We run a small plant-inspection and rescue group, and we send people into damaged buildings to look around, open doors and turn valves. We need a tracked disaster response robot with a manipulator arm to go in first.

1. Quantity: two robots a year.
2. Transport: apart from its arm, the vehicle must pack within 750 mm length and 600 mm width. Two people lift it, so it may weigh 50 kg at most.
3. Stairs: 35°, with 200 mm risers and 285 mm treads, up and down. Corridors are too narrow to turn in, so it must climb with either end first. On the flat it must reach 0.4 m/s.
4. Rubble: it must not hang up on its belly. At least 60 % of the width underneath must be driven. A drop off one 200 mm step must not break a drive.
5. Arm: lift 1.5 kg at full reach, at least 1.0 m from the shoulder. Pick up from the floor and work handles at 1.1 m height. The hand must open to 100 mm.
6. Energy: 45 minutes of work. Our chargers give 25.2 V, for six lithium-ion cells in series. Packs must come out without dismantling a track.
7. Control: no tether. The operator needs views ahead, behind, at the hand and from above, plus a heat image.
8. Safety: a red stop button at the rear. When stopped, or if its computer hangs, the robot must hold its place on the stair.
9. Environment: dust, grit and dripping water. No wading.
10. Cost: 25,000 euros for each robot, parts and labour.

It will be built by a small prototype machine shop with two people, who have no gear-cutting machine and no budget for moulds or casting patterns.

**Design reasoning**

**Loads set by the stair and the arm**

I size everything at the 50 kg limit.
- Stair pull: 50 × 9.81 × sin 35° = 281 N. At the belt's 76.4 mm pitch radius that is 21.5 N m, or 10.7 N m a side.
- Nosings lie √(200² + 285²) = 348 mm apart. To rest on two at all times, the robot needs 696 mm of straight underside.
- Payload at 1.15 m reach: 1.5 × 9.81 × 1.15 = 17 N m. I budget 5.8 kg for the arm with its centre 0.55 m out, another 31 N m. The shoulder must hold 48 N m.

**Getting 696 mm of track into a 750 mm vehicle**

1. *Four flippers on a short chassis.* One long fixed track would be 696 + 170 = 866 mm over its belts, which is too long. I put the axles 510 mm apart, so the chassis is 680 mm long, and hang a tapered flipper with a 267 mm arm at each corner. With their undersides level they give about 1,040 mm. Two front flippers would be long enough, but then the robot couldn't mount a 200 mm step rear end first.

2. *Belts over nearly the whole body.* Two 145 mm belts flank a spine 104 mm wide. A wide central hull with narrow tracks would be easier to fill, but it would ground on rubble. Packs, computer, network switch and all drivers but the elbow's therefore lie inside the track loops.

3. *One axle drives three wheels.* A hollow 35 mm tube carries two wheels for the main belt and one for the flipper belt. The flipper's 20 mm shaft runs inside it, so flippers turn freely while the belts run. All twelve track wheels are the same acetal piece on a keyed 7075 hub. At 45 N m, six screws on a 56 mm circle put 17 MPa into the acetal web.

**Driving tracks and flippers from a narrow spine**

4. *Tracks.* Each side has a 200 W gearmotor giving 11 N m, then a 2:1 toothed belt, for 20 N m rated at the axle against 10.7. Speed is 125 / 2 = 62.5 rpm, or 0.5 m/s. The belt pulls 45 / 0.0477 = 940 N at peak, so two jack bolts back the motor plate.

5. *Flippers.* Half the robot on two tips asks 245 × 0.267 / 2 = 33 N m each. A 100 W gearmotor is 136 mm long and can't lie across the 96 mm between the spine walls. It lies lengthwise, and a 30:1 worm turns the corner: 4.4 × 30 = 132 N m before losses, of which I count on 55. The 4.6° worm may run back, so the motor has a brake.

6. *A slipping worm wheel.* A drop would go straight into the worm's teeth. A disc spring therefore presses the bronze wheel onto a greased steel cone with 6.7 kN. At friction 0.1 it slips at 0.1 × 6.7 × (20.6 / sin 15° + 23) = 69 N m.

7. *Belt tension without losing the mesh.* The front axle slides 2 mm each way along its worm, so the centre distance stays. Bearing blocks are drawn forward and clamped.

**An arm with three equal joints**

8. *One cartridge for turret, shoulder and elbow.* Allowing 5,000 euros each, ready-made actuators would take 15,000 of the 25,000. I build one cartridge three times: a 100:1 strain wave set, a crossed roller bearing and a turned hub, housing and cover. The turret's hub is 13 mm longer, to make room for cables, and the input shafts differ in length. A planetary head with 0.25° of play would let the tips wander 5 mm at 1.15 m.

9. *Motors square to the joints.* In line, the 144 mm shoulder motor would end 224 mm from the arm's middle plane. Through a 2:1 bevel pair it hangs beside the cheek and ends at 143 mm.

10. *Torques.* Shoulder: 48 N m against 52 rated. Elbow: 1.5 kg at 0.715 m plus 3.3 kg at about 0.33 m make 21 N m, against 30.

11. *Links.* The upper arm is two 10 mm rails joined by cross plates and a bar. The forearm is a 30 × 60 × 4 mm box tube outboard of the right rail, so that it can fold past the upper arm.

12. *Wrist and hand.* Five bus servos with built-in gears, encoders and brakes need only flat plates between them. The finger servo's 4 N m, shared by two fingers 88 mm long, gives 23 N a side. Holding 1.5 kg at friction 0.5 takes 15 N.

**Power, stopping and cables**

13. Two 7 Ah packs hold 2 × 7 × 21.6 = 302 Wh, which allows 400 W for 45 minutes. Steady stair climbing takes 281 × 0.5 / 0.6 = 234 W, and computer, radio and cameras about 45 W. The packs come out through flush doors in the outer track plates.

14. The stop button and a watchdog that listens for the computer each cut the contactor and a stop line to all nine drivers. The track brakes then hold 0.4 × 26 × 2 = 20.8 N m a side. A chopper burns what the motors return above 27 V.

15. Arm cables lie in a loop behind the turret deck and wind into the 15 mm between deck and base as the arm turns; from there they run in the open through clips. A slip ring would cost more, and ±170° doesn't need one.

**Making two a year**

- Spine walls, track plates, bulkheads, rails and cheeks: 6061 plate, laser-cut, with bearing seats and dowel holes milled. This needs drilling jigs but no dies, and pockets take out weight.
- Flipper plates: 7075, laser-cut and pocketed.
- Joint housings, covers and spacers: turned 6061. Joint hubs, wheel hubs and wheel tubes: turned 7075.
- Flipper shafts, worm shafts and limiter pieces: turned 42CrMo4.
- Track and tip wheels: turned acetal, teeth milled.
- Belt rails and skids: sawn or milled HDPE.
- Trays, roofs and battery straps: 5052 sheet.
- Guards, hoods, the radio's cover and finger tips: printed PETG.
- Bought: belts, pulleys, worm and bevel gears, strain wave sets, motors, servos, bearings, electronics and cameras.

**Order of assembly**

1. Build both worm drives on the bench and close the spine walls round them.
2. Fit encoders, limiters, flipper shafts and hoods, then end covers and belly.
3. Build the turret cartridge with deck and motor, lower it between the walls, and close the lid.
4. Fit drivers, rails, track motors and axles. Slide the drive belts in through the slotted rear bulkheads.
5. Add trays, skids, roofs and outer plates. Join the main belts and tension them.
6. Build each flipper on its axle.
7. Build the arm on the bench, then bolt it on by its cheeks. Add mast, wrist and hand.

For service, a main belt opens at its pin joint, and a hatch gives access to the spine.

**Check against the brief**

1. Two a year: met; no piece needs a mould or pattern.
2. Size: met, 680 mm long with flippers upright and 534 mm wide over their belts. Mass: to be tested. The budget is 40 kg, but adding up the pieces points to about 46.
3. Stairs: length and torque met; balance on the stair to be worked out from the pieces' masses, then tested together with grip. Speed met, 0.5 m/s.
4. Driven width: met, 290 of 410 mm between the axles, or 71 %. Hanging up: to be tested, as a stone between the belts can still reach the spine. To free it, the computer needs one command that presses all four flippers down together, which isn't in the model yet. This would lift the spine by up to 267 + 47 − 85 = 229 mm (flipper arm and tip radius, less axle height) and ask at most 50 × 9.81 / 4 × 0.267 = 33 N m of each flipper with the load shared evenly, against 55; it must be tried on loose stones. Drop: to be tested, as the slip torque follows the grease; what the worm's teeth bear beyond 69 N m has to be worked out first.
5. Payload: to be tested, as 48 N m against 52 at 1.15 m leaves only 8 % for an arm that comes out heavier than its budget. If it runs 15 % over, as the whole robot does, the shoulder needs 17 + 1.15 × 31 = 53 N m, so the arm's pieces must be added up and, if need be, lightened. Floor: met, with the upper arm 45° forward and the forearm 67° down. Height: met, up to 1.27 m with both links upright and the hand level. Opening: met, about 120 mm. Doors and valves: not shown; the wrist turns with 6 N m, and the buyer must say what theirs take.
6. 45 minutes: to be tested. Voltage and pack access: met.
7. Views: met, with six cameras, one of them thermal. Radio range inside buildings: to be tested.
8. Stop button at the rear: met. Track brakes on the stair: met, 20.8 against 10.7 N m. Arm brakes: to be tested; the makers of the turret's, shoulder's and elbow's must state the torque, and the shoulder's needs 48 / (4 × 2 × 101) = 0.06 N m at the motor.
9. Dust and drips: to be tested. The electronics bays are closed but not watertight, and the elbow's driver and the camera hub, between the arm's rails, still need a cover or sealed plugs.
10. Cost: not costed; quotes and shop hours must be added up against the 25,000 euros before release. The repeated cartridge, the common wheel and the laser-cut plates serve it.

Still open:
- Across a 35° slope, the loaded arm at full reach would ask about 31 N m of the turret, above its rated 25 though below its 60 peak; if the drive gave way, the arm could swing into someone. The computer must therefore limit the arm's reach on slopes, by software that is still to be written. From its inertial sensor and the joints' encoders, and with 1.5 kg always counted in the hand, it must work out what the turret would bear with the arm pointing across the slope, and refuse any arm movement that would take this over 25 N m. If the robot tilts too far for the arm's reach, it must stop tracks and flippers until the arm is drawn in. The limit would start at 27°, and at 35° it would leave a straight arm about 0.88 m of its 1.15 m reach, measured along the deck; this has to be tested.
- The spine walls clear the floor by only 12 mm. If the flippers can't free the robot from loose stones, the spine's underside must be raised.
- The open cable loops can snag, and need guards that leave the joints their range.

The model still has the open cable loops.

design.py (build123d, millimetres) builds the pieces and their assembly, and ends with product, the parts list, where each made piece names the folder of its shop programs. Its other words: bodies: what moves as one, the first standing still; joins: how the copies of a body hold; joints: a tree, each at 0 in the pose drawn; couples: gears, screws, belts and cables; cables: drawn only; order: each copy with the way it comes from, and how far; show: about six seconds of the product at work; yearly: how many are made in a year; spec: the ratings, loads, sizes and flows of such a product; drives: what moves each axis; tools: tool points with their payload. Part 1 of 6:

FILE: design.py
"""Tracked rescue robot: two wide tracks, four flippers, a six-axis arm with a two-finger hand and a camera mast."""

import math
from contextlib import contextmanager
from functools import cache

from build123d import *


# ---------------------------------------------------------------- pose
HEADING = 90  # the sizes below have x forward and y to the left; the robot stands turned so far
REAR_RAISE = 55  # rear flippers above level
FRONT_RAISE = 15 * 360 / 48 - REAR_RAISE  # front and rear belts then mesh with the same wheels
TURRET_YAW = -6
ARM_LEAN = 10  # upper arm ahead of upright
FOREARM_DIP = 50  # forearm below level; the hand is level
HAND_YAW = -20

# ---------------------------------------------------------------- screws; all go in with medium thread lock
THREAD_PITCH = {2.5: 0.45, 3: 0.5, 4: 0.7, 5: 0.8, 6: 1}
CLEARANCE = {2.5: 2.9, 3: 3.4, 4: 4.5, 5: 5.5, 6: 6.6}
SINK = 2.24  # ISO 10642 head, in diameters
SEAT_GRIP, LIGHT_GRIP = 0.02, 0.01  # N7 seats for outer rings, M6 for those of 19 mm; k5 journals and H7 seats are drawn at their nominal size
DOWEL, SMALL_DOWEL = (5, 12), (3, 10)  # ISO 2338
DOWEL_FIT, DOWEL_STOCK = 0.02, 0.2  # their holes are reamed so far under or over size, and drilled so far under
DOWEL_SLOT, HUB_PLAY = 1, 0.4  # the second dowel of a pair has a slot, so much longer than wide; the dowels alone locate a hub in its recess
CLINCH_D = 4.2  # hole of an M3 clinch nut or standoff
TRIM_WALL, TRIM_LIP = 1, 2.5  # rubber trim on the edges that cables pass
PILOT_PLAY = 0.02  # round the boss of a motor that drives a gear
LEAD_IN, THREAD_LEAD = 0.4, 0.7  # chamfer on seats and shaft ends, and where a turned thread starts
EDGE_BREAK = 0.3  # on the edges that a hand meets, where a piece is too large to tumble

# ---------------------------------------------------------------- tracks (y is measured outward from the middle plane)
AXLE_X, AXLE_Z = 255, 85
BELT_PITCH = 10  # T10
WHEEL_TEETH, TIP_TEETH = 48, 24
WHEEL_R, TIP_R = (teeth * BELT_PITCH / (2 * math.pi) for teeth in (WHEEL_TEETH, TIP_TEETH))
BELT_LAND, BELT_BACK, BELT_TOOTH = 1, 1.6, 2.5  # inside and outside the pitch line, tooth height
BELT_TOOTH_HALF = (1.74, 2.65)  # T10 tooth at tip and root
WHEEL_GAP_HALF, WHEEL_GAP_DEPTH = (2, 3), 2.7  # T10 gap at floor and rim
LUG_HALF, LUG_HEIGHT = (4, 8), AXLE_Z - WHEEL_R - BELT_BACK  # lug at crest and foot
MAIN_BELT_W, MAIN_BELT_Y, MAIN_LUGS = 145, 128, 30
FLIPPER_BELT_W, FLIPPER_BELT_TEETH, FLIPPER_LUGS = 56, 90, 20
GUIDE_W, GUIDE_H, GROOVE_W, GROOVE_DEPTH, GROOVE_R = 5, 4, 6, 4.5, 1.5  # guide rib of the belts and its groove
WHEEL_W, WHEEL_HUB_L, WHEEL_BOSS_D, WHEEL_BOSS_H = 30, 18, 38.5, 1
WHEEL_RIM_D, WHEEL_BLEND, WHEEL_WEB = (128, 141), 4, (14, 18)  # the rim's haunch, at the web and at the face: 35 MPa under a blow of 1.7 kN
WHEEL_HUB_D, WHEEL_FLANGE, WHEEL_PCD, WHEEL_HOLE = 46, (64, 5), 56, 4.1  # metal hub; its screws fit closely in the web
WHEEL_MID = WHEEL_BOSS_H + WHEEL_W / 2
WHEEL_Y = (68, 188, 223)  # boss faces of the inner, outer and flipper wheel
TUBE_D, TUBE_BORE, TUBE_Y, TUBE_COLLAR_D = 35, 23, (65.5, 246), 42
TUBE_PLAY, WHEEL_HUB_BORE = 0.02, 35.05  # g6, and F8 in the hubs: hubs, pulley and bearing slide on by hand
TUBE_KEY, TUBE_KEY_Y = (8, 7, 16, 4), (77, 179, 231)  # width, height, length, seat depth: a size under DIN 6885, for the thin wall
PULLEY_KEY, PULLEY_KEY_Y = (10, 6, 25, 3.7), 128  # DIN 6885-3, the low key for a 35 shaft
FINE_PITCH, RING_NUT_H, RING_NUT_NOTCH = 1, 5, (6, 5, 2, 1.3)  # ring nuts; notches for the socket: count, width, depth, corner
AXLE_NUT_D, AXLE_NUT_Y = 44, WHEEL_Y[2] + WHEEL_HUB_L  # M35 x 1 at 42 N m clamps hubs, spacers and the 6807's inner ring with 6 kN, so that the ring can't creep
TUBE_THREAD_L = 6
SPACER_D, SPACER_L, SPACER_Y = 38, 28, (86, 114, 142, 195)
BUSH_L = 20
THRUST_BUSH, THRUST_GAP = (30, 1.5, 21.5), 0.2  # inner bush: flange, its thickness, length; it stands so far off the shaft's collar, and passes the track's side load to it
THRUST_RECESS_D, THRUST_SEAT_END = 30.5, 87  # in the wheel tube
HUB_BEARING, HUB_BEARING_Y = (35, 47, 7), 188  # 6807
HUB_RING_D, HUB_RING_LIP_D, HUB_RING_PILOT_D, HUB_RING_PCD = 66, 43, 46, 56.5
OUTER_Y, PLATE_T, OUTER_R = 198, 4, 70
SHORT_SPACER_L = OUTER_Y + PLATE_T - WHEEL_Y[1]  # on either side of the front axle's bearing
BAY_BAR, BAY_BAR_Z = 12, 33  # cross bar under the tray
BAY_X, BAY_T, BAY_WEB, BAY_RIM = 168, 8, 1.5, (9, 6)  # bulkheads inside the track: inner face, thickness, web, rim at the sides and above
BAY_SCREW_Z, BAY_ROOF_Z, BAY_ROOF_T = (-35, -12, 12, 35), 141.5, 0.8
POCKET_R, SKIN = 8, 1.5  # corners and floor of the pockets in the side plates' hidden faces
OUTER_POCKETS = ((-135, 0, 54, 112), (135, 0, 54, 112), (-200, 0, 38, 116), (194, 0, 26, 116), (0, 39, 204, 34),
                 (-304, 0, 24, 52), (-254, 47, 56, 22), (-254, -47, 56, 22))  # x, z, length, height
RAIL_H, RAIL_W, INNER_RAIL_W, RAIL_NOSE, RAIL_GRIP = 14, 10, 14, (14, 4), 6  # slide rails; the screws grip so much of them
RAIL_Z = WHEEL_R - BELT_LAND - BELT_TOOTH - 0.1 - RAIL_H / 2
TOP_RAIL_L, TOP_RAIL_BOLT_X = 330, (-140, 0, 140)
GROUND_RAIL_L, GROUND_RAIL_BOLT_X = 536, range(-246, 247, 82)  # they pass beside the wheels, and are flat from axle to axle
SKID_L, SKID_H, SKID_Y, SKID_SEAT, SKID_GRIP, SKID_CORNER = 470, 20, (106, 148), 20, 8, 3.5  # two more rails, under the belt's middle
STRIP_L, STRIP_T, STRIP_Z = 340, 3, (-76, -54)  # it ends 2 inside the belt's back, so that step edges meet only rubber
STRIP_SCREWS = [(x, -61) for x in (-155, -52, 52, 155)]
TRAY_T, TRAY_SCREW_Y, TRAY_BAR_SCREW_Y = 1.5, (72, *SKID_Y, 178), (80, 94)
TRAY_Z = BAY_BAR_Z + BAY_BAR / 2
BATTERY, BATTERY_AT, BATTERY_LOOP = (150, 68, 58), (-8, 156), (56, 9, 16, 1)  # pull loop: length, rise, width, thickness
STRAP_T, STRAP_W, STRAP_FOOT, STRAP_R, STRAP_FLAP, STRAP_PLAY = 1.5, 40, 18, 2, 15, 0.5
STRAP_SCREWS = [(e * (BATTERY[0] / 2 + 14), k * 12) for e in (1, -1) for k in (1, -1)]
DOOR, DOOR_CORNER, DOOR_OPENING, DOOR_FOAM = (204, 62, 2), 8, (180, 60), (130, 48, 14)  # flush battery door in the outer plate
DOOR_FOAM_WINDOW = (60, 20)  # round the pull loop
DOOR_Z, DOOR_SCREWS = TRAY_Z + TRAY_T + BATTERY[2] / 2, [(e * 96, k * 20) for e in (1, -1) for k in (1, -1)]
BOX, BOX_AT, BOX_SCREW_Y = (76, 84, 36), (128, 140), 47  # computer and network switch
DRIVER, DRIVER_SCREW, DRIVER_X, DRIVER_Z = (44, 42, 16), (17, 26), (-66, -8, 50, 108), 99
SOCKETS = dict(power=((-11, 11), 14, 16, 8.4), control=((-15, 15), 2, 10, 6), motor=((0,), -11, 16, 9), encoder=((-15, 15), -11, 7, 5))  # places along x, y, length, width
SOCKET_H, SOCKET_WALL, SOCKET_KEY = 6, 1, 2  # they face the open bay, where a hand reaches them through the battery's door

# take-up of the main belts: each front axle slides along its worm, and both its bearings are drawn forward and clamped
TAKE_UP, TAKE_UP_R, KEY_HOLE, KEY_HOLE_ANGLE = 2, 40, 10, 30  # travel each way; a long key reaches the clamp screws through a hole in each wheel
INNER_TAKE_UP = dict(size=(42, 90), thickness=12, angle=70, nose=35)
OUTER_TAKE_UP = dict(size=(82, 58), thickness=10, angle=35, nose=41)
TAKE_UP_PLAY, TAKE_UP_BOSS_D, TAKE_UP_NOSE_W, DRAW_LUG, DRAW_LUG_SCREW = 0.04, 48, 16, (10, 32), 11

# track drive: round-tooth belt 5M
DRIVE_PITCH, DRIVE_TEETH, DRIVE_BELT_TEETH, DRIVE_BELT_W, DRIVE_BELT_Y = 5, (60, 30), 95, 25, 140.5
DRIVE_RISE = 7  # motor above the axle, degrees
TRACK_MOTOR_Y, MOTOR_PLATE_T = 118, 5
TRACK_MOTOR = dict(body=((52, 56), (60, 38), (44, 22)), boss=32, pcd=42, m=4, shaft=12, reach=28, key=(4, 4, 20, 2.5), key_z=17)
MOTOR_POSTS, MOTOR_POST_D, MOTOR_WINDOW_D = ((-6, -41), (34, -24), (36, 20)), 12, 66
MOTOR_SHIFT = 2.5  # each way in the plate's slots, to tighten the belt
MOTOR_PLATE_REAR = -32  # the plate's rear edge, from the motor's axis
MOTOR_JACK_Z, MOTOR_JACK_L, MOTOR_JACK_RIB = (62, 122), 16, 9  # two jack bolts in a rib of the rear bulkhead push on that edge: they tighten the belt and bear its pull
BELT_SLOT_Y, BELT_SLOT_Z, BELT_SLOT_W = 125, (61.5, 126.5), 10  # in the rear bulkhead, from here outward
SLOTTED_SCREW_Z = (-42.5, -10, 16, 45.5)  # in its outer edge
BELT_GUARD_SCREW = (163, 18)  # y, half their spacing
BELT_GUARD = dict(r=30, slope=18, wall=1.6, start=1.5, end=33, flap=(2, 82, 41.5))

# ---------------------------------------------------------------- spine
WALL_Y, WALL_END, WALL_Z, WALL_CORNER = 48, 303, (12, 167), 12
DECK_X, DECK_Z, DECK_T = (120, 293), 174, 8  # turret deck
FENCE_X = 30  # from here forward the walls stand as high as the deck, and keep the turret's cable loop off the tracks
DECK_SCREW_X, DECK_TENON, DECK_TENON_PLAY = range(143, 264, 30), 14, 0.4  # a tenon at each corner rests in a notch of the wall
DECK_TENON_X = (DECK_X[0] + DECK_TENON / 2, DECK_X[1] - DECK_TENON / 2)
BELLY_T, LID_T, LID_Z, LID_X = 2, 2, 162, (-171, 120)
BAR_W, BAR_H, BAR_SCREW_Y = 12, 8, 32  # spine bars
STOP_X, STOP_Z, STOP_PLATE = -226, 156, (110, 95, 5)
STOP_HOLE, STOP_GUARD, STOP_SCREW_X = 22.3, (84, 72, 14), 48
STOP_NOTCH, STOP_GUARD_GAP = (10, 44), 26  # between the plate's ears, and in the front of its rim
FLOOR_Z = 17.5  # top of the belly plate
FLOOR_BAR_X, LID_BAR_X, TAIL_BAR_X = (-67, 67), (-164, -30, 113), -286.8
END_T, END_TOP = 4, 164
END_POCKETS = ((0, 51, 82, 42), (30, 96, 22, 38), (-30, 96, 22, 38))  # in the inner face
SPINE_BARS = [*[(x, FLOOR_Z + BAR_H / 2) for x in FLOOR_BAR_X], *[(x, LID_Z - BAR_H / 2) for x in LID_BAR_X],
              *[(STOP_X + e * STOP_SCREW_X, STOP_Z - BAR_H / 2) for e in (1, -1)], (TAIL_BAR_X, END_TOP - BAR_H / 2)]
WALL_WINDOWS, WALL_WINDOW = (-50, 50), (78, 20, 55)  # cable windows: length, height, z
WALL_POCKETS = ((-34, 98, 104, 36), (94, 99, 136, 38), (130, 50, 64, 44), (-130, 39, 68, 24), (72, 148, 64, 24), (-226, 140, 76, 28),
                (-197, 74, 32, 90), (197, 74, 32, 90))  # in the inner face: x, z, length, height
HATCH, HATCH_AT, HATCH_OPENING = (68, 62, 2), (-112, -15), (46, 42)
HATCH_GROOVE, HATCH_GROOVE_Y = (52, 6, 1), 14  # finger groove: length, width, depth
AERIAL, AERIAL_AT, AERIAL_WALL = (132, 62, 30, 10), (-76, -15), 2  # length, width behind, width in front, height
AERIAL_SCREWS = ((8, 22), (8, -22), (122, 0))
AERIAL_SEAM_X, AERIAL_PANEL, AERIAL_PANEL_AT = (24, 96), (44, 20, 0.5), (56, 6)  # two seams across the roof, and a sunk panel between them
RADIO, RADIO_X = (60, 34, 5), 48
BUTTON_AT, BUTTON_D = ((-113, 36), (-140, 36)), 12  # main switch; start button, far outside the turret's sweep
LAMP_AT, LAMP_D = (47, 36), 8  # it is lit while the drives have power
GROMMET_AT, GROMMET = (92, -26), (18, 22, 26, 1.5)  # bore, groove, flange, lip
WALL_CLIP_AT = (81, 128)  # it grips the arm's cables under the grommet
BOARD, BOARD_SCREWS, BOARD_STAND = (116, 80, 1.6), (104, 68), 8
CONTACTOR_AT, FUSE_AT, BUS_AT, ARM_FUSE_AT = (-70, 136), (-88, 136), (-36, 136), (6, 134)  # on the walls, x and z
CHOPPER_AT, CHOPPER_L = (-4, 134), 80
UNIT_SCREW = 13  # half the spacing of their screws
CAMERA, CAMERA_LENS, CAMERA_SCREW, END_CAMERA_Z = (28, 22), (14, 9), 10, 133.5
BIG_CAMERA, BIG_LENS, BIG_SCREW = (42, 38), (24, 12), 12

# flipper drive
WORM_MODULE, WORM_WHEEL_TEETH, WORM_D, WORM_L, WORM_WHEEL_W, WORM_Y = 2, 30, 25, 32, 16, 22.5
WORM_DROP = (WORM_MODULE * WORM_WHEEL_TEETH + WORM_D) / 2
WORM_Z = AXLE_Z - WORM_DROP
BULKHEAD_X, BULKHEAD_T, BULKHEAD_H = 28, 10, 50  # inner face from the axle
BULKHEAD_SCREWS, BULKHEAD_EDGE_Z, BULKHEAD_FOOT_Y = [(y, z) for y in (-43, 0, 43) for z in (-20, 20)], 13, 34
BULKHEAD_DOWELS, BULKHEAD_NOTCH = ((43, 0), (-43, 0)), (19, 2.5)  # the notches clear the worm wheels over the take-up's travel
WORM_BEARINGS = ((15, 32, 9), (12, 32, 10))  # angular contact 7002 and 7201, face to face; the worm's spacer is faced to leave 0.02 of end play
WORM_BORE_PLAY = 0.1  # the motor's shaft floats in the worm shaft and passes only torque
WORM_COLLAR_D, WORM_KEY, WORM_SPACER_D = 19, (4, 4, 20, 2.5), 17
WORM_KEYWAY_L, WORM_RUN_OUT = 12, (4.5, -24)  # blind keyway for the motor's key, and the cross hole that it ends in
FLIPPER_MOTOR = dict(body=((42, 56), (40, 56), (36, 24)), boss=25, pcd=35, m=3, shaft=8, reach=22, key=(3, 3, 10, 1.8), key_z=11.5)
SHAFT_D, SHAFT_Y, SHAFT_COLLAR, SHAFT_HEX = 20, (13, 260.5), (25, 59, 65), (17, 247)
HEX_PLAY = 0.1  # off the shaft's flats, so that the broached hub slides on to its shoulder, where the cap's screw clamps it
SHAFT_WAIST = (14, 88, 223)  # relieved between the bushes: diameter, from, to
MAGNET_SEAT, MAGNET_Y, CARRIER_D, CARRIER_SEAT = (6.1, 3), 5.5, 12, (8, 6.5)  # the aluminium carrier keeps the magnet 4.5 off the steel
SHAFT_HOLLOW = 54  # the carrier's hole goes so deep, to lighten the shaft
SHAFT_KEY, SHAFT_KEY_Y = (6, 6, 32, 3.5), 31  # DIN 6885
SHAFT_BEARING, SHAFT_BEARING_Y, SHAFT_SEAL = (20, 37, 9), 50, (25, 35, 4)  # 6904 and lip seal
SHAFT_RING, SHAFT_RING_PCD, SHAFT_LIP_D = (66, 4, 44, 12), 55, 32  # flange, its thickness, body, length
# torque limiter: a disc spring presses the worm wheel onto a greased cone; 0.1 x 6.7 kN x (20.6 / sin 15 + 23 at the ring) = 69 N m
LIMITER_Y, LIMITER_CONE_D, LIMITER_ANGLE, LIMITER_WEAR = (13, 47.5), 37, 15, 0.5  # the cone's small end; it stops so far short of the ring
LIMITER_BARREL, LIMITER_FLATS, LIMITER_NECK, LIMITER_THREAD_L = 30, 27, (28.5, 42), 7  # M30 x 1; neck: diameter, from
LIMITER_RING_T, LIMITER_RING_PLAY, LIMITER_NUT_D = 3, 0.1, 42
DISC_SPRING, DISC_SPRING_FREE, DISC_SPRING_FITTED = (60, 30.5, 2.5), 4.3, 3.3  # DIN 2093; the nut is set on the bench until the wheel slips at 70 N m
ENCODER, ENCODER_NOSE, ENCODER_Y, ENCODER_SCREWS = (60, 16, 1.6), 13, 1.5, ((9.5, 0), (-9.5, 0))  # board; its end past the chip; its back
ENCODER_COLLAR, ENCODER_PLAY, ENCODER_PIN = (26, 6, 9), (0.08, 0.3), (-42, 0)  # diameter, thickness, window; play across and along; pin against turning
BLADE_T, HOLDER_FLOOR, HOLDER_TONGUE = 2 * (ENCODER_Y - ENCODER_PLAY[1]), 2, 2.6
HOOD_R, HOOD_Y, HOOD_WALL, HOOD_EAR, HOOD_SCREW_Y = 37.8, 10.9, 1.6, (9.6, 3, 7.2), 7.2  # hood of each worm wheel

# ---------------------------------------------------------------- flippers
FLIPPER_MID = WHEEL_Y[2] + WHEEL_MID
FLIPPER_GAP, FLIPPER_R = 36, 34  # between the plates; half their width
FLIPPER_IN, FLIPPER_OUT = FLIPPER_MID - FLIPPER_GAP / 2, FLIPPER_MID + FLIPPER_GAP / 2
FLIPPER_EDGE, SLIDE_SCREWS = 0.8, [(x, k * 28) for x in (78, 205) for k in (1, -1)]  # chamfer round each plate, and the two pairs of screws near its edges
FLIPPER_POST_X, FLIPPER_POST_D, FLIPPER_POST_NECK = (102, 164), 15, 12
SLIDE_T, SLIDE_GAP, SLIDE_PLAY = 5, 0.7, 0.2  # a slide lies on each plate's inner face, so far under the belt's teeth
SLIDE_FROM, SLIDE_PAST, SLIDE_RIM, SLIDE_BOSS, SLIDE_CORNER = 52, 16, 8, 20, 2.5  # from the root axle; past the tip axle
WINDOW, WINDOW_FROM, JACK_SLOT, AXLE_SLOT = (32, 20), 42, 4.4, (18, 10.3)  # tensioner
BRIDGE_T, BRIDGE_W, BRIDGE_L, BRIDGE_SEAT, JACK_L = 8, 32, 50, 28, 50  # the seat is the window's wider end
FLIPPER_POCKETS = ((64, 0, 56, 47), (133, 0, 44, 50))  # x, y, length, width
FLIPPER_HUB_D, FLIPPER_HUB_T, FLIPPER_PILOT_D, FLIPPER_PCD, CAP_D, CAP_T = 58, 10, 28, 46, 32, 4
PIVOT_BUSH = (38.1, 42, 47, 8)  # bore, seat, flange, length
TIP_W, TIP_BEARING, TIP_BORE, TIP_AXLE_D, TIP_SPACER_D = 24, (10, 26, 8), 22, 13, 14  # the wheel runs between the slides, on two 6000
TIP_HOLE, TIP_HOLE_PCD = 12, 46  # eight holes lighten the tip wheel

# ---------------------------------------------------------------- joint cartridge of turret, shoulder and elbow (z from the link before)
LINK_T, LINK_GAP, PILOT = 10, 2, 2
ROLLER, ROLLER_Z, ROLLER_LIP_D = (40, 65, 10), 8, 58  # crossed roller bearing
CLAMP_GAP = 0.2  # hub and housing stop so far short of their links, so that the screws clamp the bearing's rings
HUB_END = CLAMP_GAP - PILOT
COVER_SEAL, COVER_SEAL_SEAT = (70, 1.5), (74, 1.15)  # O-ring round the circular spline
JOINT_D, JOINT_WAIST_D, JOINT_FLANGE_Z, JOINT_BORE, JOINT_PCD, JOINT_END = 82, 76, 24, 55, 74, 63
JOINT_HUB_D, JOINT_HUB_Z, JOINT_HUB_PCD, JOINT_HUB_BORE, JOINT_HOLE = 47, 21, 31, 12.5, 16
SPLINE_D, SPLINE_W, SPLINE_PCD, SPLINE_Z, WAVE_PD = 70, 7.5, 62, 42.3, 50.8  # strain wave set, size 20
CUP_BOSS, CUP_BORE, CUP_PCD, CUP_FLOOR, WAVE_HUB, WAVE_BORE, WAVE_TOP = 32, 16, 24, 4.3, 21, 9, 54.5
COVER_Z, COVER_ROOM_D, COVER_PCD, COVER_BOSS_D = 48, 52, 46, 30
COVER_RECESS = 3  # ring-shaped, round the boss
INPUT_BEARING, INPUT_BEARING_Z, INPUT_D, INPUT_KEY = (8, 19, 6), 55, 10, (3, 3, 10, 1.8)  # sealed 698
BEVEL_MODULE, BEVEL_TEETH, BEVEL_FACE, BEVEL_BACK, BEVEL_HUB, BEVEL_SET = 1.25, (40, 20), 8, (27, 36), (26, 19), (22.5, 31.5)
BEVEL_KEY_Z, BEVEL_SPACER_D, BEVEL_SPACER_BORE = 21, 11, 8.2  # each gear is keyed, and backed by a spacer that sets its distance from the apex
FOOT_X, FOOT_T, FOOT_W, FOOT_RISE, FOOT_EAR = 39, 8, 42, 32, (64, 10, 26)  # motor foot; ear width, height, screws
ELBOW_FOOT_RISE, ELBOW_FOOT_SCREW, ELBOW_FOOT_DOWEL, FOOT_DOWEL = 20, 16, 7, 16
ARM_MOTOR = dict(body=((36, 34), (35, 56), (35, 24)), boss=22, pcd=28, m=3, shaft=8, reach=24, collar=(11, 3), key=INPUT_KEY, key_z=16.5)
SHOULDER_MOTOR = dict(body=((52, 38), (58, 90), (62, 16)), boss=22, pcd=28, m=3, shaft=8, reach=24, collar=(11, 3), key=INPUT_KEY, key_z=16.5)

# ---------------------------------------------------------------- turret and arm
TURRET_X, SHOULDER_X, SHOULDER_Z = 180, 92, 372
BASE_R, BASE_X, BASE_WINDOW = 46, (4, 122), (46, 96, 82)  # window: length, width, x
TURRET_RISE = 13  # its longer hub leaves 15 under the base, where the cable loop winds round it
BASE_Z = DECK_Z + TURRET_RISE + LINK_GAP
BASE_TAIL, CABLE_POST, CABLE_POST_SCREW, CABLE_POST_CLIP = 48, (32, 26, 4), 9, 20  # it holds the loop's turning end
ARM_Y, ARM_RAIL_W = 60, 50  # inner faces and width of the rails
CHEEK_Y, CHEEK_T, CHEEK_R, CHEEK_KNEE, CHEEK_SLOPE = ARM_Y + LINK_T + LINK_GAP, 8, 38, 232, 66
CHEEK_DOWEL_X = (36, 90)  # they line up both cheeks and take the shoulder's torque into the base
CHEEK_SCREW_X, CHEEK_WINDOW = (18, 63, 108), ((26, 212), (102, 212), (102, 304), (60, 304), (26, 228))
APRON_L, APRON_T, APRON_FROM, APRON_SCREWS = 80, 1.5, 25, (22, 40, 58, 76)  # sloping cover of the turret
PIN_BEARING, PIN_FLANGE, PIN_PCD, PIN_NECK, PIN_BORE = (20, 32, 7), (46, 4), 35, 23, 12  # 6804 on the shoulder pin
DRUM_D, DRUM_BORE, DRUM_FLOOR, DRUM_PCD = 72, 58, 5, 65
DRUM_RECESS, DRUM_ACCESS = (67, 7, 13), 7.5  # the bore is opened so wide, to so far from each end; the cover's screws pass these holes in the left rail
GUARD_R, GUARD_TOP_R, GUARD_H, GUARD_WALL, GUARD_EAR, GUARD_SEAT = 31, 20, 50, 2, 38, 23  # cover of the shoulder's bevel gears
UPPER_ARM, RAIL_ROOT_R, RAIL_HEAD_R = 435, 43, 33
RAIL_POCKETS, RAIL_POCKET_W, RAIL_POCKET_DEPTH = ((52, 102), (118, 152), (168, 222), (298, 362)), 38, 6
CROSS_X, CROSS_W, CROSS_T = (258, 232), 60, 3  # rear and front cross plate
CROSS_SCREW_X = ((236, 280), (230, 254))
ARM_BOX_Y = -20  # the elbow's driver sits on the right of its plate and the camera hub on the left, so that the plugs of both have room
TOP_BAR_X, TOP_BAR_Z, TOP_BAR_D, TOP_BAR_LUG_R = 380, 29, 18, 11  # it stands ahead of the rails' middle line
TOP_BAR_SPIGOT, TOP_BAR_FLAT = (12, 3), (7, 30)  # its spigots line the left rail's bearing up with the elbow's; flat for the stalk: height, length
STALK_L, STALK_W, STALK_T, STALK_Y, STALK_SCREW = 111, 28, 5, -4, 8
FOREARM, FORE_TUBE, FORE_X = 435, (30, 60, 4), (46, 332)  # tube: across, deep, wall
FORE_Y = ARM_Y + LINK_T + LINK_GAP + LINK_T  # inner face of the tube, to the right
FORE_MID = -FORE_Y - FORE_TUBE[0] / 2
ROOT_L, ROOT_SCREWS = 124, [(x, z) for x in (58, 85, 112) for z in (-16, 16)]
SLEEVE_X, SLEEVE_L, SLEEVE_WALL, SLEEVE_DUCT = 201, 62, 2, (18, 14)
FORK_T, FORK_W, FORK_X, FORK_POST_D = 3, 30, (288, 320), 12
WRIST_CAMERA_AT, PERCH = (272, 92), (66, 30, 6)  # the camera's back; its bracket: foot length, width, wall
PERCH_SCREW_X = (296, 320)
MAST_AT, MAST_ANGLE, MAST_L, MAST_TUBE = (76, 46), 158, 268, (16, 1.5)
MAST_FOOT_X, MAST_FOOT_H, MAST_FOOT_SCREWS, MAST_SOCKET = (48, 140), 16, (108, 132), (24, 30)  # socket: across, deep
MAST_HEAD_W, MAST_HEAD_L, MAST_LUG_T, MAST_LUG_Z, MAST_LINK, MAST_LINK_ANGLES = 20, 20, 8, 6, (95, 22, 5), (14, 44, 165)
MAST_CAMERA_X, THERMAL, THERMAL_X = 72, (30, 26, 34), -36

# ---------------------------------------------------------------- wrist and hand
SERVO = dict(nose=20, tail=45, width=46, depth=40, horn=26, pcd=18, m=3, corner=10)
HAND_SERVO = dict(nose=14, tail=34, width=32, depth=28, horn=20, pcd=13, m=2.5, corner=7)
HORN_H, SERVO_ROWS, SERVO_SCREW, SERVO_TAIL_SCREW = 3, (6, -6, -35), 12, 14
SERVO_BRAKE, SERVO_BRAKE_X = (20, 2.2), 16  # cap over the spring brake on each servo's motor; from the tail
SERVO_HALF = SERVO["depth"] / 2 + HORN_H
PITCH_SERVO_Y = SERVO_HALF + 1
FORK_GAP = 2 * (PITCH_SERVO_Y + SERVO_HALF)
WRIST_Y = -FORE_Y - FORE_TUBE[0] + FORK_GAP / 2
SADDLE_T, SADDLE_W, SADDLE_Z = 8, 88, (-42, 48)
YAW_AT = (SERVO["width"] / 2 + SADDLE_T + SERVO["tail"], 0, 26)
ROLL_X, YAW_PLATE_W, YAW_PLATE_T = 50, 28, 3
PALM_T, PALM_Y, PALM_SCREW_Y, HAND_PLATE_T = 8, (-25, 31), (-19, 25), 2.5
FINGER_X, FINGER_MODULE, FINGER_TEETH, FINGER_T, FINGER_L, FINGER_OPEN = 43, 1.5, 20, 3, 88, 44
FINGER_Y = FINGER_MODULE * FINGER_TEETH / 2
FINGER_Z = HAND_SERVO["depth"] / 2 + HORN_H
HAND_SERVO_SCREWS = ((-28, 11), (-28, -11))
TIP_X, TIP_T, TIP_BOLT_X = 44, 10, (50, 61)
HOOK, HOOK_ANGLE, HOOK_NOSE = 11, 40, 6  # the tips close behind round things up to 100 across, and their noses pinch small ones
TIP_NOTCH = (14, 12)  # depth, width: it straddles a valve's handle or spoke
PAD_T, PAD_W = 1.5, FINGER_Z - TIP_NOTCH[1] / 2  # a rubber strip along each prong
PIVOT_D, PIVOT_COLLAR_D = 8, 11

# ---------------------------------------------------------------- cable clips
CLIP = (10.5, 1.2, 9, 11)  # bore, wall, width, from the screw to the loop
CLIP_H = CLIP[0] / 2 + CLIP[1]
CHEEK_CLIPS, CHEEK_CLIP_IN, RAIL_CLIPS = (34, 76), 7, (110, 160, 345)  # along the cheek's slope and in from it; along the right rail
FORE_CLIP_AT = (155, 7)  # on the forearm's top face
FORE_SLOT = (34, 12, 142)  # where the wrist's cable leaves the forearm tube: length, width, x

STAND = (Align.CENTER, Align.CENTER, Align.MIN)
HANG = (Align.CENTER, Align.CENTER, Align.MAX)
PX, PY, PZ = Vector(1, 0, 0), Vector(0, 1, 0), Vector(0, 0, 1)


# ================================================================ features
def polar(radius, angle, about=(0, 0)):
    return about[0] + radius * math.cos(math.radians(angle)), about[1] + radius * math.sin(math.radians(angle))


def circle_of(pcd, count, start=0, about=(0, 0)):
    return [polar(pcd / 2, start + k * 360 / count, about) for k in range(count)]


def frame(at, z=PZ, x=None):
    return Plane(origin=at, z_dir=z, x_dir=x).location


def top(points, z):
    """Mouths of holes in a face that looks up."""
    return [Location((x, y, z)) for x, y in points]


def under(points, z=0):
    """Mouths of holes in a face that looks down."""
    return [frame((x, y, z), -PZ) for x, y in points]


def drill(d, mouths, depth):
    with Locations(*mouths):
        Hole(d / 2, depth)


def clear(m, mouths, depth):
    drill(CLEARANCE[m], mouths, depth)


def tap(m, mouths, depth, blind=True):
    """Threads; a blind one is drilled two pitches deeper."""
    drill(m, mouths, depth)
    if blind:
        drill(round(m - THREAD_PITCH[m], 2), mouths, depth + 2 * THREAD_PITCH[m])


def dowel_seat(mouths, dowel=DOWEL):
    """A blind hole that grips half a dowel; the reamer stops short of the drill."""
    core, depth = dowel[0] - DOWEL_STOCK, dowel[1] / 2
    drill(dowel[0] - DOWEL_FIT, mouths, depth)
    drill(core, mouths, depth + 0.5)
    with Locations(*[mouth * Pos(0, 0, -depth - 0.5) for mouth in mouths]):
        Cone(0.1, core / 2, 0.3 * core, align=HANG, mode=Mode.SUBTRACT)


def dowel_hole(mouths, depth, dowel=DOWEL):
    drill(dowel[0] + DOWEL_FIT, mouths, depth)


def dowel_pair(places, thickness, dowel=DOWEL):
    """A round hole and a slot that points at it, so that the dowels' spacing may stray."""
    (x0, y0), (x1, y1) = places
    dowel_hole(top(places[:1], thickness), thickness, dowel)
    with BuildSketch() as slot:
        with Locations(places[1]):
            SlotCenterToCenter(DOWEL_SLOT, dowel[0] + DOWEL_FIT, rotation=math.degrees(math.atan2(y1 - y0, x1 - x0)))
    extrude(slot.sketch, amount=thickness, mode=Mode.SUBTRACT)


def lighten(pockets):
    """Pockets in a side plate's underside."""
    with BuildSketch() as plan:
        for x, y, length, width in pockets:
            with Locations((x, y)):
                RectangleRounded(length, width, POCKET_R)
    extrude(plan.sketch, amount=PLATE_T - SKIN, mode=Mode.SUBTRACT)


def sink(m, mouths, depth):
    clear(m, mouths, depth)
    with Locations(*mouths):
        Cone(CLEARANCE[m] / 2, SINK * m / 2, (SINK * m - CLEARANCE[m]) / 2, align=HANG, mode=Mode.SUBTRACT)


def lead_in(d, mouths):
    with Locations(*mouths):
        Cone(d / 2, d / 2 + LEAD_IN, LEAD_IN, align=HANG, mode=Mode.SUBTRACT)


def keyseat(key, d, z):
    """A closed seat for a parallel key on the +x side of a shaft along z."""
    with BuildSketch(Plane((d / 2 - key[3], 0, z), x_dir=PZ, z_dir=PX)) as slot:
        SlotOverall(key[2], key[0])
    extrude(slot.sketch, amount=key[1], mode=Mode.SUBTRACT)


def key_top(key, d):
    return d / 2 - key[3] + key[1]


def keyway_size(key, d):
    """Its floor from the axis, and its width."""
    return key_top(key, d) + 0.3, key[0] + 0.04


def keyway(key, d, end=200):
    """A keyway on the +x side of a bore along z, from below as far as end."""
    with Locations((0, 0, end)):
        Box(*keyway_size(key, d), 400, align=(Align.MIN, Align.CENTER, Align.MAX), mode=Mode.SUBTRACT)


def turned(*corners, rounds=()):
    """Revolves a half section about z. A corner is (diameter, z), or (diameter, z, chamfer); rounds are (diameter, radius) for the corners on that diameter."""
    points = []
    for k, corner in enumerate(corners):
        here = Vector(corner[0] / 2, corner[1])
        sides = [Vector(c[0] / 2, c[1]) - here for c in (corners[k - 1], corners[(k + 1) % len(corners)])]
        points += [here + side.normalized() * corner[2] for side in sides] if len(corner) > 2 else [here]
    with BuildSketch(Plane.XZ) as half:
        with BuildLine():
            Polyline(*points, close=True)
        make_face()
        for d, radius in rounds:
            fillet([v for v in half.vertices() if abs(v.X - d / 2) < 0.01], radius)
    revolve(half.sketch, Axis.Z)


def outline(*points):
    """A closed polygon in the sketch at hand, whichever way round it is given."""
    twice_area = sum(a[0] * b[1] - b[0] * a[1] for a, b in zip(points, points[1:] + points[:1]))
    return Face(Wire.make_polygon([(x, y, 0) for x, y in (points if twice_area > 0 else points[::-1])]))


def sleeve(bore, d, length, edge=0.0):
    with BuildPart() as part:
        turned(*[(*corner, edge) if edge else corner for corner in ((bore, 0), (d, 0), (d, length), (bore, length))])
    return part.part


def post(d, length, m, depth):
    """A round spacer, tapped at both ends."""
    with BuildPart() as part:
        turned((0, 0), (d, 0, LEAD_IN), (d, length, LEAD_IN), (0, length))
        tap(m, top([(0, 0)], length) + under([(0, 0)]), depth)
    return part.part


def bar(length, width, height, m, depth, cross, cross_m):
    """A bar along x, tapped at both ends and across."""
    with BuildPart() as part:
        Box(length, width, height)
        tap(m, [frame(PX * e * length / 2, PX * e) for e in (1, -1)], depth)
        tap(cross_m, top([(x, 0) for x in cross], height / 2), height, blind=False)
    return part.part


def flank(module, teeth, play, steps=4):
    """Radius and half angle (radians) along a 20 degree involute tooth, from root to tip."""
    pitch, pressure = module * teeth / 2, math.radians(20)
    base, root, tip = pitch * math.cos(pressure), pitch - 1.25 * module, pitch + module
    half = lambda r: (math.pi * module / 2 - play) / (2 * pitch) + math.tan(pressure) - pressure - math.tan(a := math.acos(min(base / r, 1))) + a
    start = max(base, root)
    radii = [root] * (root < base - 0.05) + [start + (tip - start) * k / steps for k in range(steps + 1)]
    return [(r, half(r)) for r in radii]


def teeth_at(module, teeth, play, angles, steps=4):
    side = flank(module, teeth, play, steps)
    return [polar(r, angle + math.degrees(h)) for angle in angles for r, h in [(r, -h) for r, h in side] + side[::-1]]


class Loop:
    """The pitch line of a belt round a wheel of r1 at the origin and one of r2 on +x, clockwise from the top of the first."""

    def __init__(self, r1, r2, length, pitch, gap_angle):
        self.r1, self.r2, self.length, self.pitch, self.centres = r1, r2, length, pitch, length / 3
        for _ in range(40):
            self.slope = math.asin((r1 - r2) / self.centres)
            self.run = (length - r1 * (math.pi + 2 * self.slope) - r2 * (math.pi - 2 * self.slope)) / 2
            self.centres = self.run / math.cos(self.slope)
        self.first_tooth = (math.pi / 2 - self.slope - math.radians(gap_angle)) * r1 % pitch
        self.second_gap = math.degrees(math.pi / 2 - self.slope - (self.first_tooth - self.run) % pitch / r2)

    def point(self, s, h):
        s, a, wrap = s % self.length, self.slope, self.r2 * (math.pi - 2 * self.slope)
        if s < self.run:
            return (self.r1 + h) * math.sin(a) + s * math.cos(a), (self.r1 + h) * math.cos(a) - s * math.sin(a)
        if s < self.run + wrap:
            return polar(self.r2 + h, math.degrees(math.pi / 2 - a - (s - self.run) / self.r2), (self.centres, 0))
        if (s := s - self.run - wrap) < self.run:
            return self.centres + (self.r2 + h) * math.sin(a) - s * math.cos(a), -(self.r2 + h) * math.cos(a) - s * math.sin(a)
        return polar(self.r1 + h, math.degrees(a - math.pi / 2 - (s - self.run) / self.r1))

    def face(self, h):
        marks = [0, self.run, self.run + self.r2 * (math.pi - 2 * self.slope), 2 * self.run + self.r2 * (math.pi - 2 * self.slope), self.length]
        at = lambda s: (*self.point(s, h), 0)
        return Face(Wire([Edge.make_three_point_arc(at(b), at((a + b) / 2), at(a)) if k % 2 else Edge.make_line(at(b), at(a))
                          for k, (a, b) in enumerate(zip(marks, marks[1:]))][::-1]))

    def inside(self, land, height, half):
        shape = ((-half[1], 0), (-half[0], height), (half[0], height), (half[1], 0))
        return outline(*[self.point(self.first_tooth + k * self.pitch + u, -land - h) for k in range(round(self.length / self.pitch)) for u, h in shape])


MAIN_LOOP = Loop(WHEEL_R, WHEEL_R, 4 * AXLE_X + WHEEL_TEETH * BELT_PITCH, BELT_PITCH, FRONT_RAISE)
FLIPPER_LOOP = Loop(WHEEL_R, TIP_R, FLIPPER_BELT_TEETH * BELT_PITCH, BELT_PITCH, 0)
DRIVE_R = [teeth * DRIVE_PITCH / (2 * math.pi) for teeth in DRIVE_TEETH]
DRIVE_LOOP = Loop(*DRIVE_R, DRIVE_BELT_TEETH * DRIVE_PITCH, DRIVE_PITCH, FRONT_RAISE - DRIVE_RISE)
FLIPPER_L = FLIPPER_LOOP.centres
TRACK_MOTOR_AT = polar(DRIVE_LOOP.centres, DRIVE_RISE, (-AXLE_X, AXLE_Z))
WALL_OUT = WALL_Y + PLATE_T
BAY_W, BAY_H = OUTER_Y - WALL_OUT, BAY_ROOF_Z - TRAY_Z - TRAY_T
BAY_MID, BAY_MID_Z = WALL_OUT + BAY_W / 2, BAY_ROOF_Z - BAY_H / 2


# ================================================================ spine
WALL_HOLES = dict(
    bulkheads=[(e * AXLE_X + k * (BULKHEAD_X + BULKHEAD_T / 2), WORM_Z + j * BULKHEAD_EDGE_Z) for e in (1, -1) for k in (1, -1) for j in (1, -1)],
    deck=[(x, DECK_Z - DECK_T / 2) for x in DECK_SCREW_X],
    bay=[(0, BAY_BAR_Z), *[(e * (BAY_X + BAY_T / 2), BAY_MID_Z + z) for e in (1, -1) for z in BAY_SCREW_Z]],
    posts=[(TRACK_MOTOR_AT[0] + x, TRACK_MOTOR_AT[1] + z) for x, z in MOTOR_POSTS],
    rails=[*[(x, AXLE_Z + RAIL_Z) for x in TOP_RAIL_BOLT_X], *[(x, AXLE_Z - RAIL_Z) for x in GROUND_RAIL_BOLT_X]],
    drivers=[(x + k * DRIVER_SCREW[0], DRIVER_Z + k * DRIVER_SCREW[1]) for x in DRIVER_X for k in (1, -1)])
OUTER_PLATE_SCREWS = [(0, BAY_BAR_Z), *[(e * (BAY_X + BAY_T / 2), BAY_MID_Z + z) for e, heights in ((1, BAY_SCREW_Z), (-1, SLOTTED_SCREW_Z)) for z in heights]]
unit_screws = lambda at: [(at[0] + k * UNIT_SCREW, at[1]) for k in (1, -1)]
shifted = lambda points, by: [(x + by[0], y + by[1]) for x, y in points]
clamp_screws = lambda take_up: [polar(e * TAKE_UP_R, k * take_up["angle"]) for e in (1, -1) for k in (1, -1)]
lug_x = lambda take_up: take_up["nose"] + TAKE_UP + 1 + DRAW_LUG[0] / 2
LUG_SCREWS = [(0, k * DRAW_LUG_SCREW) for k in (1, -1)]


def take_up_holes(take_up, axle):
    tap(5, top(shifted(clamp_screws(take_up), axle), PLATE_T), PLATE_T, blind=False)
    tap(4, top(shifted(LUG_SCREWS, (axle[0] + lug_x(take_up), axle[1])), PLATE_T), PLATE_T, blind=False)


def spine_wall(units, clips=()):
    """x along the robot, y up, the outer face on top."""
    with BuildPart() as wall:
        with BuildSketch():
            add(outline((-WALL_END + WALL_CORNER, WALL_Z[0]), (WALL_END - WALL_CORNER, WALL_Z[0]), (WALL_END, WALL_Z[0] + WALL_CORNER), (WALL_END, DECK_Z - 3),
                        (WALL_END - 3, DECK_Z), (FENCE_X, DECK_Z), (FENCE_X - DECK_Z + WALL_Z[1], WALL_Z[1]), (-WALL_END + 3, WALL_Z[1]),
                        (-WALL_END, WALL_Z[1] - 3), (-WALL_END, WALL_Z[0] + WALL_CORNER)))
            with Locations(*[(x, WALL_WINDOW[2]) for x in WALL_WINDOWS]):
                SlotOverall(*WALL_WINDOW[:2], mode=Mode.SUBTRACT)
            with Locations(TRACK_MOTOR_AT):
                Circle(MOTOR_WINDOW_D / 2, mode=Mode.SUBTRACT)
            with Locations(*[(x, DECK_Z) for x in DECK_TENON_X]):
                Rectangle(DECK_TENON + DECK_TENON_PLAY, 2 * DECK_T, mode=Mode.SUBTRACT)
        extrude(amount=PLATE_T)
        lighten(WALL_POCKETS)
        rear, front = (-AXLE_X, AXLE_Z), (AXLE_X, AXLE_Z)
        for d, depth in ((SHAFT_LIP_D, PLATE_T), (SHAFT_BEARING[1], WALL_OUT - SHAFT_BEARING_Y)):
            drill(d, top([rear], PLATE_T), depth)
            with BuildSketch(Plane.XY.offset(PLATE_T)):
                with Locations(front):
                    SlotCenterToCenter(2 * TAKE_UP, d + TAKE_UP_PLAY)  # it guides the bearing at the worm's centre distance
            extrude(amount=-depth, mode=Mode.SUBTRACT)
        take_up_holes(INNER_TAKE_UP, front)
        tap(4, top(circle_of(SHAFT_RING_PCD, 4, 45, rear) + WALL_HOLES["rails"], PLATE_T), PLATE_T, blind=False)
        tap(3, top([*WALL_HOLES["drivers"], *clips], PLATE_T), PLATE_T, blind=False)
        sink(4, top(WALL_HOLES["bulkheads"] + SPINE_BARS + [p for at in units for p in unit_screws(at)], PLATE_T), PLATE_T)
        clear(4, top(WALL_HOLES["deck"], PLATE_T), PLATE_T)
        sink(4, under(WALL_HOLES["bay"]), PLATE_T)
        sink(5, under(WALL_HOLES["posts"]), PLATE_T)
    return wall.part


def make_right_spine_wall():
    return spine_wall([FUSE_AT, BUS_AT, ARM_FUSE_AT], [WALL_CLIP_AT])


def make_left_spine_wall():
    with BuildPart() as wall:
        add(mirror(spine_wall([CONTACTOR_AT, CHOPPER_AT]), Plane.YZ, mode=Mode.PRIVATE))
    return wall.part


def make_spine_bar():
    return bar(2 * WALL_Y, BAR_W, BAR_H, 4, 8, (BAR_SCREW_Y, -BAR_SCREW_Y), 3)


WORM_AXES = [(s * WORM_Y, 0) for s in (1, -1)]


def make_worm_bulkhead():
    with BuildPart() as plate:
        Box(2 * WALL_Y, BULKHEAD_H, BULKHEAD_T, align=STAND)
        with Locations(*shifted(WORM_AXES, (0, BULKHEAD_H / 2))):
            Box(BULKHEAD_NOTCH[0], 2 * BULKHEAD_NOTCH[1], BULKHEAD_T, align=STAND, mode=Mode.SUBTRACT)
        drill(WORM_BEARINGS[0][1] - SEAT_GRIP, top(WORM_AXES, BULKHEAD_T), BULKHEAD_T)
        drill(SMALL_DOWEL[0] - DOWEL_FIT, top(BULKHEAD_DOWELS, BULKHEAD_T), BULKHEAD_T)
        tap(4, top(BULKHEAD_SCREWS, BULKHEAD_T), BULKHEAD_T, blind=False)
        tap(4, [frame((s * WALL_Y, k * BULKHEAD_EDGE_Z, BULKHEAD_T / 2), PX * s) for s in (1, -1) for k in (1, -1)], 9)
        tap(3, [frame((s * BULKHEAD_FOOT_Y, -BULKHEAD_H / 2, BULKHEAD_T / 2), -PY) for s in (1, -1)], 7)
        tap(3, [frame((s * HOOD_SCREW_Y, BULKHEAD_H / 2, BULKHEAD_T / 2), PY) for s in (1, -1)], 6)
    return plate.part


def motor_seat(motor, at, thickness):
    """Pilot hole and countersunk screws for a gearmotor that lies under the plate."""
    drill(motor["boss"] + PILOT_PLAY, top([at], thickness), thickness)
    sink(motor["m"], top(circle_of(motor["pcd"], 4, 45, at), thickness), thickness)

def make_flipper_motor_plate():
    with BuildPart() as plate:
        Box(2 * WALL_Y - 0.4, BULKHEAD_H - 0.4, MOTOR_PLATE_T, align=STAND)
        for axis in WORM_AXES:
            motor_seat(FLIPPER_MOTOR, axis, MOTOR_PLATE_T)
        clear(4, top(BULKHEAD_SCREWS, MOTOR_PLATE_T), MOTOR_PLATE_T)
        dowel_hole(top(BULKHEAD_DOWELS, MOTOR_PLATE_T), MOTOR_PLATE_T, SMALL_DOWEL)
    return plate.part


CAMERA_SCREWS = [(k * CAMERA_SCREW, k * CAMERA_SCREW) for k in (1, -1)]


def make_end_cover():
    """It closes the spine, takes the worms' thrust and carries a camera; the origin is at the worms' height."""
    with BuildPart() as cover:
        with Locations((0, (FLOOR_Z + END_TOP) / 2 - WORM_Z)):
            Box(2 * WALL_Y - 0.4, END_TOP - FLOOR_Z, END_T, align=STAND)
        clear(4, top(BULKHEAD_SCREWS, END_T), END_T)
        drill(CAMERA_LENS[0] + 1, top([(0, END_CAMERA_Z - WORM_Z)], END_T), END_T)
        clear(3, top([(x, y + END_CAMERA_Z - WORM_Z) for x, y in CAMERA_SCREWS], END_T), END_T)
        drill(WORM_BEARINGS[1][1] - 8, under(WORM_AXES), 1)  # room for the inner rings
        lighten(END_POCKETS)
    return cover.part


BELLY_SCREWS = [*[(e * AXLE_X + k * (BULKHEAD_X + BULKHEAD_T / 2), s * BULKHEAD_FOOT_Y) for e in (1, -1) for k in (1, -1) for s in (1, -1)],
                *[(x, s * BAR_SCREW_Y) for x in FLOOR_BAR_X for s in (1, -1)]]
BOARD_HOLES = [(e * BOARD_SCREWS[0] / 2, s * BOARD_SCREWS[1] / 2) for e in (1, -1) for s in (1, -1)]


def make_belly_plate():
    with BuildPart() as plate:
        Box(2 * (AXLE_X + BULKHEAD_X + BULKHEAD_T + END_T), 2 * WALL_Y - 0.4, BELLY_T, align=STAND)
        clear(3, top(BELLY_SCREWS, BELLY_T), BELLY_T)
        drill(CLINCH_D, top(BOARD_HOLES, BELLY_T), BELLY_T)
    return plate.part


def make_power_board():
    with BuildPart() as board:
        with BuildSketch():
            RectangleRounded(*BOARD[:2], 3)
        extrude(amount=BOARD[2])
        drill(3.2, top(BOARD_HOLES, BOARD[2]), BOARD[2])
    return board.part


LID_SCREWS = [(x, s * BAR_SCREW_Y) for x in LID_BAR_X for s in (1, -1) if (x, s) != (LID_BAR_X[1], -1)]
HATCH_SCREWS = [(e * (HATCH[0] / 2 - 5), s * (HATCH[1] / 2 - 5)) for e in (1, -1) for s in (1, -1)]
LID_NUTS = shifted(HATCH_SCREWS, HATCH_AT) + shifted(AERIAL_SCREWS, AERIAL_AT)


def make_deck_lid():
    with BuildPart() as lid:
        with BuildSketch():
            with Locations((sum(LID_X) / 2, 0)):
                Rectangle(LID_X[1] - LID_X[0] - 0.4, 2 * WALL_Y - 0.4)
            with Locations(HATCH_AT):
                RectangleRounded(*HATCH_OPENING, 4, mode=Mode.SUBTRACT)
        extrude(amount=LID_T)
        clear(3, top(LID_SCREWS, LID_T), LID_T)
        drill(CLINCH_D, top(LID_NUTS, LID_T), LID_T)
        drill(BUTTON_D + 0.2, top(BUTTON_AT, LID_T), LID_T)
        drill(LAMP_D + 0.2, top([LAMP_AT], LID_T), LID_T)
        drill(GROMMET[1], top([GROMMET_AT], LID_T), LID_T)
        drill(8, top([(AERIAL_AT[0] + RADIO_X + RADIO[0] / 2 + 8, AERIAL_AT[1])], LID_T), LID_T)  # the radio's cable
    return lid.part


def make_hatch():
    with BuildPart() as hatch:
        with BuildSketch():
            RectangleRounded(*HATCH[:2], 3)
        extrude(amount=HATCH[2])
        with BuildSketch(Plane((0, HATCH_GROOVE_Y, HATCH[2]))):
            SlotOverall(*HATCH_GROOVE[:2])
        extrude(amount=-HATCH_GROOVE[2], mode=Mode.SUBTRACT)
        clear(3, top(HATCH_SCREWS, HATCH[2]), HATCH[2])
    return hatch.part


def make_aerial_cover():
    length, wide, narrow, height = AERIAL
    with BuildPart() as cover:
        with BuildSketch() as plan:
            add(outline((0, -wide / 2), (0.45 * length, -wide / 2), (length, -narrow / 2), (length, narrow / 2), (0.45 * length, wide / 2), (0, wide / 2)))
            fillet(plan.vertices(), 4)
        extrude(amount=height)
        chamfer(cover.faces().sort_by(Axis.Z)[-1].edges(), 1.5)
        with BuildSketch(Plane.XY.offset(height)):
            with Locations(*[(x, 0) for x in AERIAL_SEAM_X]):
                Rectangle(1.5, wide)
            with Locations(AERIAL_PANEL_AT):
                RectangleRounded(*AERIAL_PANEL[:2], 3)
        extrude(amount=-AERIAL_PANEL[2], mode=Mode.SUBTRACT)
        with Locations((RADIO_X + 9, 0)):
            Box(RADIO[0] + 20, RADIO[1] + 2, height - AERIAL_WALL, align=STAND, mode=Mode.SUBTRACT)  # room for the radio
        sink(3, top(AERIAL_SCREWS, height), height)
    return cover.part


STOP_SCREWS = [(e * STOP_SCREW_X, s * BAR_SCREW_Y) for e in (1, -1) for s in (1, -1)]


def make_stop_plate():
    with BuildPart() as plate:
        with BuildSketch():
            RectangleRounded(STOP_PLATE[0] - 1, STOP_PLATE[1], 3)
            with GridLocations(STOP_PLATE[0], 0, 2, 1):
                RectangleRounded(2 * STOP_NOTCH[0], STOP_NOTCH[1], 4, mode=Mode.SUBTRACT)
        extrude(amount=STOP_PLATE[2])
        turned((STOP_GUARD[1], 1), (STOP_GUARD[0], 1), (STOP_GUARD[0], STOP_GUARD[2], 2), (STOP_GUARD[1], STOP_GUARD[2], 2))  # rim against knocks
        with Locations((STOP_GUARD[1] / 2, 0, STOP_PLATE[2])):
            Box(STOP_GUARD[0] - STOP_GUARD[1] + 2, STOP_GUARD_GAP, STOP_GUARD[2], align=STAND, mode=Mode.SUBTRACT)
        drill(STOP_HOLE, top([(0, 0)], STOP_PLATE[2]), STOP_PLATE[2])
        clear(3, top(STOP_SCREWS, STOP_PLATE[2]), STOP_PLATE[2])
    return plate.part


HOOD_FOOT, HOOD_SLOT = BULKHEAD_H / 2 - WORM_DROP, (CARRIER_D + 1 + 2 * TAKE_UP, CARRIER_D + 1)
hood_screws = lambda y, sides=(1,): [frame((e * (BULKHEAD_X + BULKHEAD_T / 2), HOOD_FOOT + y, s * HOOD_SCREW_Y), PY) for e in (1, -1) for s in sides]


def make_encoder_holder():
    """A blade behind both encoder boards, on a floor that shuts the worms' room between the hoods; the origin is on the axle, y up."""
    tail, nose, height = ENCODER_NOSE - ENCODER[0], ENCODER_SCREWS[0][0], ENCODER[1] / 2 + 1
    with BuildPart() as holder:
        with BuildSketch():
            add(outline((tail, HOOD_FOOT), (nose, HOOD_FOOT), (nose, height), (tail, height)))
            SlotCenterPoint((0, 0), (ENCODER_SCREWS[0][0] + TAKE_UP, 0), 6, mode=Mode.SUBTRACT)  # room for the screws' heads
        extrude(amount=BLADE_T / 2, both=True)
        with Locations((0, HOOD_FOOT)):
            Box(2 * HOOD_R, HOLDER_FLOOR, 2 * HOOD_Y - 0.4, align=(Align.CENTER, Align.MIN, Align.CENTER))
            with Locations(*[(0, 0, s * (HOOD_Y + HOOD_WALL - HOLDER_TONGUE / 2)) for s in (1, -1)]):  # tongues that fill the hoods' slots
                Box(HOOD_SLOT[0] - 0.4, -HOOD_FOOT - HOOD_SLOT[1] / 2, HOLDER_TONGUE, align=(Align.CENTER, Align.MIN, Align.CENTER))
        drill(SMALL_DOWEL[0] + 0.2, top([ENCODER_PIN], BLADE_T / 2), BLADE_T)
        clear(3, hood_screws(HOLDER_FLOOR, (1, -1)), HOLDER_FLOOR)
    return holder.part


def make_worm_hood():
    """With the bulkheads, wall and belly it keeps the grease in and the grit out; the origin is on the axle, y up, z outward."""
    with BuildPart() as hood:
        for wall, mode in ((0, Mode.ADD), (HOOD_WALL, Mode.SUBTRACT)):
            with BuildSketch(Plane.XY.offset(HOOD_Y + wall)):
                with BuildLine():
                    r = HOOD_R - wall
                    CenterArc((0, 0), r, 0, 180)
                    Polyline((-r, 0), (-r, HOOD_FOOT), (r, HOOD_FOOT), (r, 0))
                make_face()
            extrude(amount=WALL_Y - 0.2 - HOOD_Y, mode=mode)
        with BuildSketch(Plane.XY.offset(HOOD_Y)):
            SlotOverall(*HOOD_SLOT)
            Rectangle(HOOD_SLOT[0], -HOOD_FOOT, align=(Align.CENTER, Align.MAX))
        extrude(amount=HOOD_WALL, mode=Mode.SUBTRACT)
        with Locations(*[(e * (BULKHEAD_X + BULKHEAD_T / 2), HOOD_FOOT + HOLDER_FLOOR, HOOD_Y) for e in (1, -1)]):
            Box(*HOOD_EAR, align=(Align.CENTER, Align.MIN, Align.MAX))
        clear(3, hood_screws(HOLDER_FLOOR + HOOD_EAR[1]), HOOD_EAR[1])
    return hood.part


# ================================================================ flipper drive and wheels
def make_worm_shaft():
    (near, _, near_w), (far, _, _) = WORM_BEARINGS
    start, end, bore = -BULKHEAD_X - BULKHEAD_T + 0.5, BULKHEAD_X + BULKHEAD_T - 0.3, FLIPPER_MOTOR["shaft"] + WORM_BORE_PLAY
    collar = -BULKHEAD_X - BULKHEAD_T + near_w
    with BuildPart() as shaft:
        turned((0, start + 18), (bore, start + 18), (bore, start, LEAD_IN), (near, start, LEAD_IN), (near, collar), (WORM_COLLAR_D, collar, LEAD_IN),
               (WORM_COLLAR_D, -WORM_L / 2, LEAD_IN), (far, -WORM_L / 2), (far, end, LEAD_IN), (0, end))
        keyseat(WORM_KEY, far, 0)
        keyway(FLIPPER_MOTOR["key"], FLIPPER_MOTOR["shaft"], start + WORM_KEYWAY_L)
        drill(WORM_RUN_OUT[0], [frame((WORM_COLLAR_D / 2, 0, WORM_RUN_OUT[1]), PX)], WORM_COLLAR_D / 2 - 2)
    return shaft.part


def make_worm_spacer():
    return sleeve(WORM_BEARINGS[1][0] + 0.1, WORM_SPACER_D, BULKHEAD_X - WORM_L / 2, 0.3)
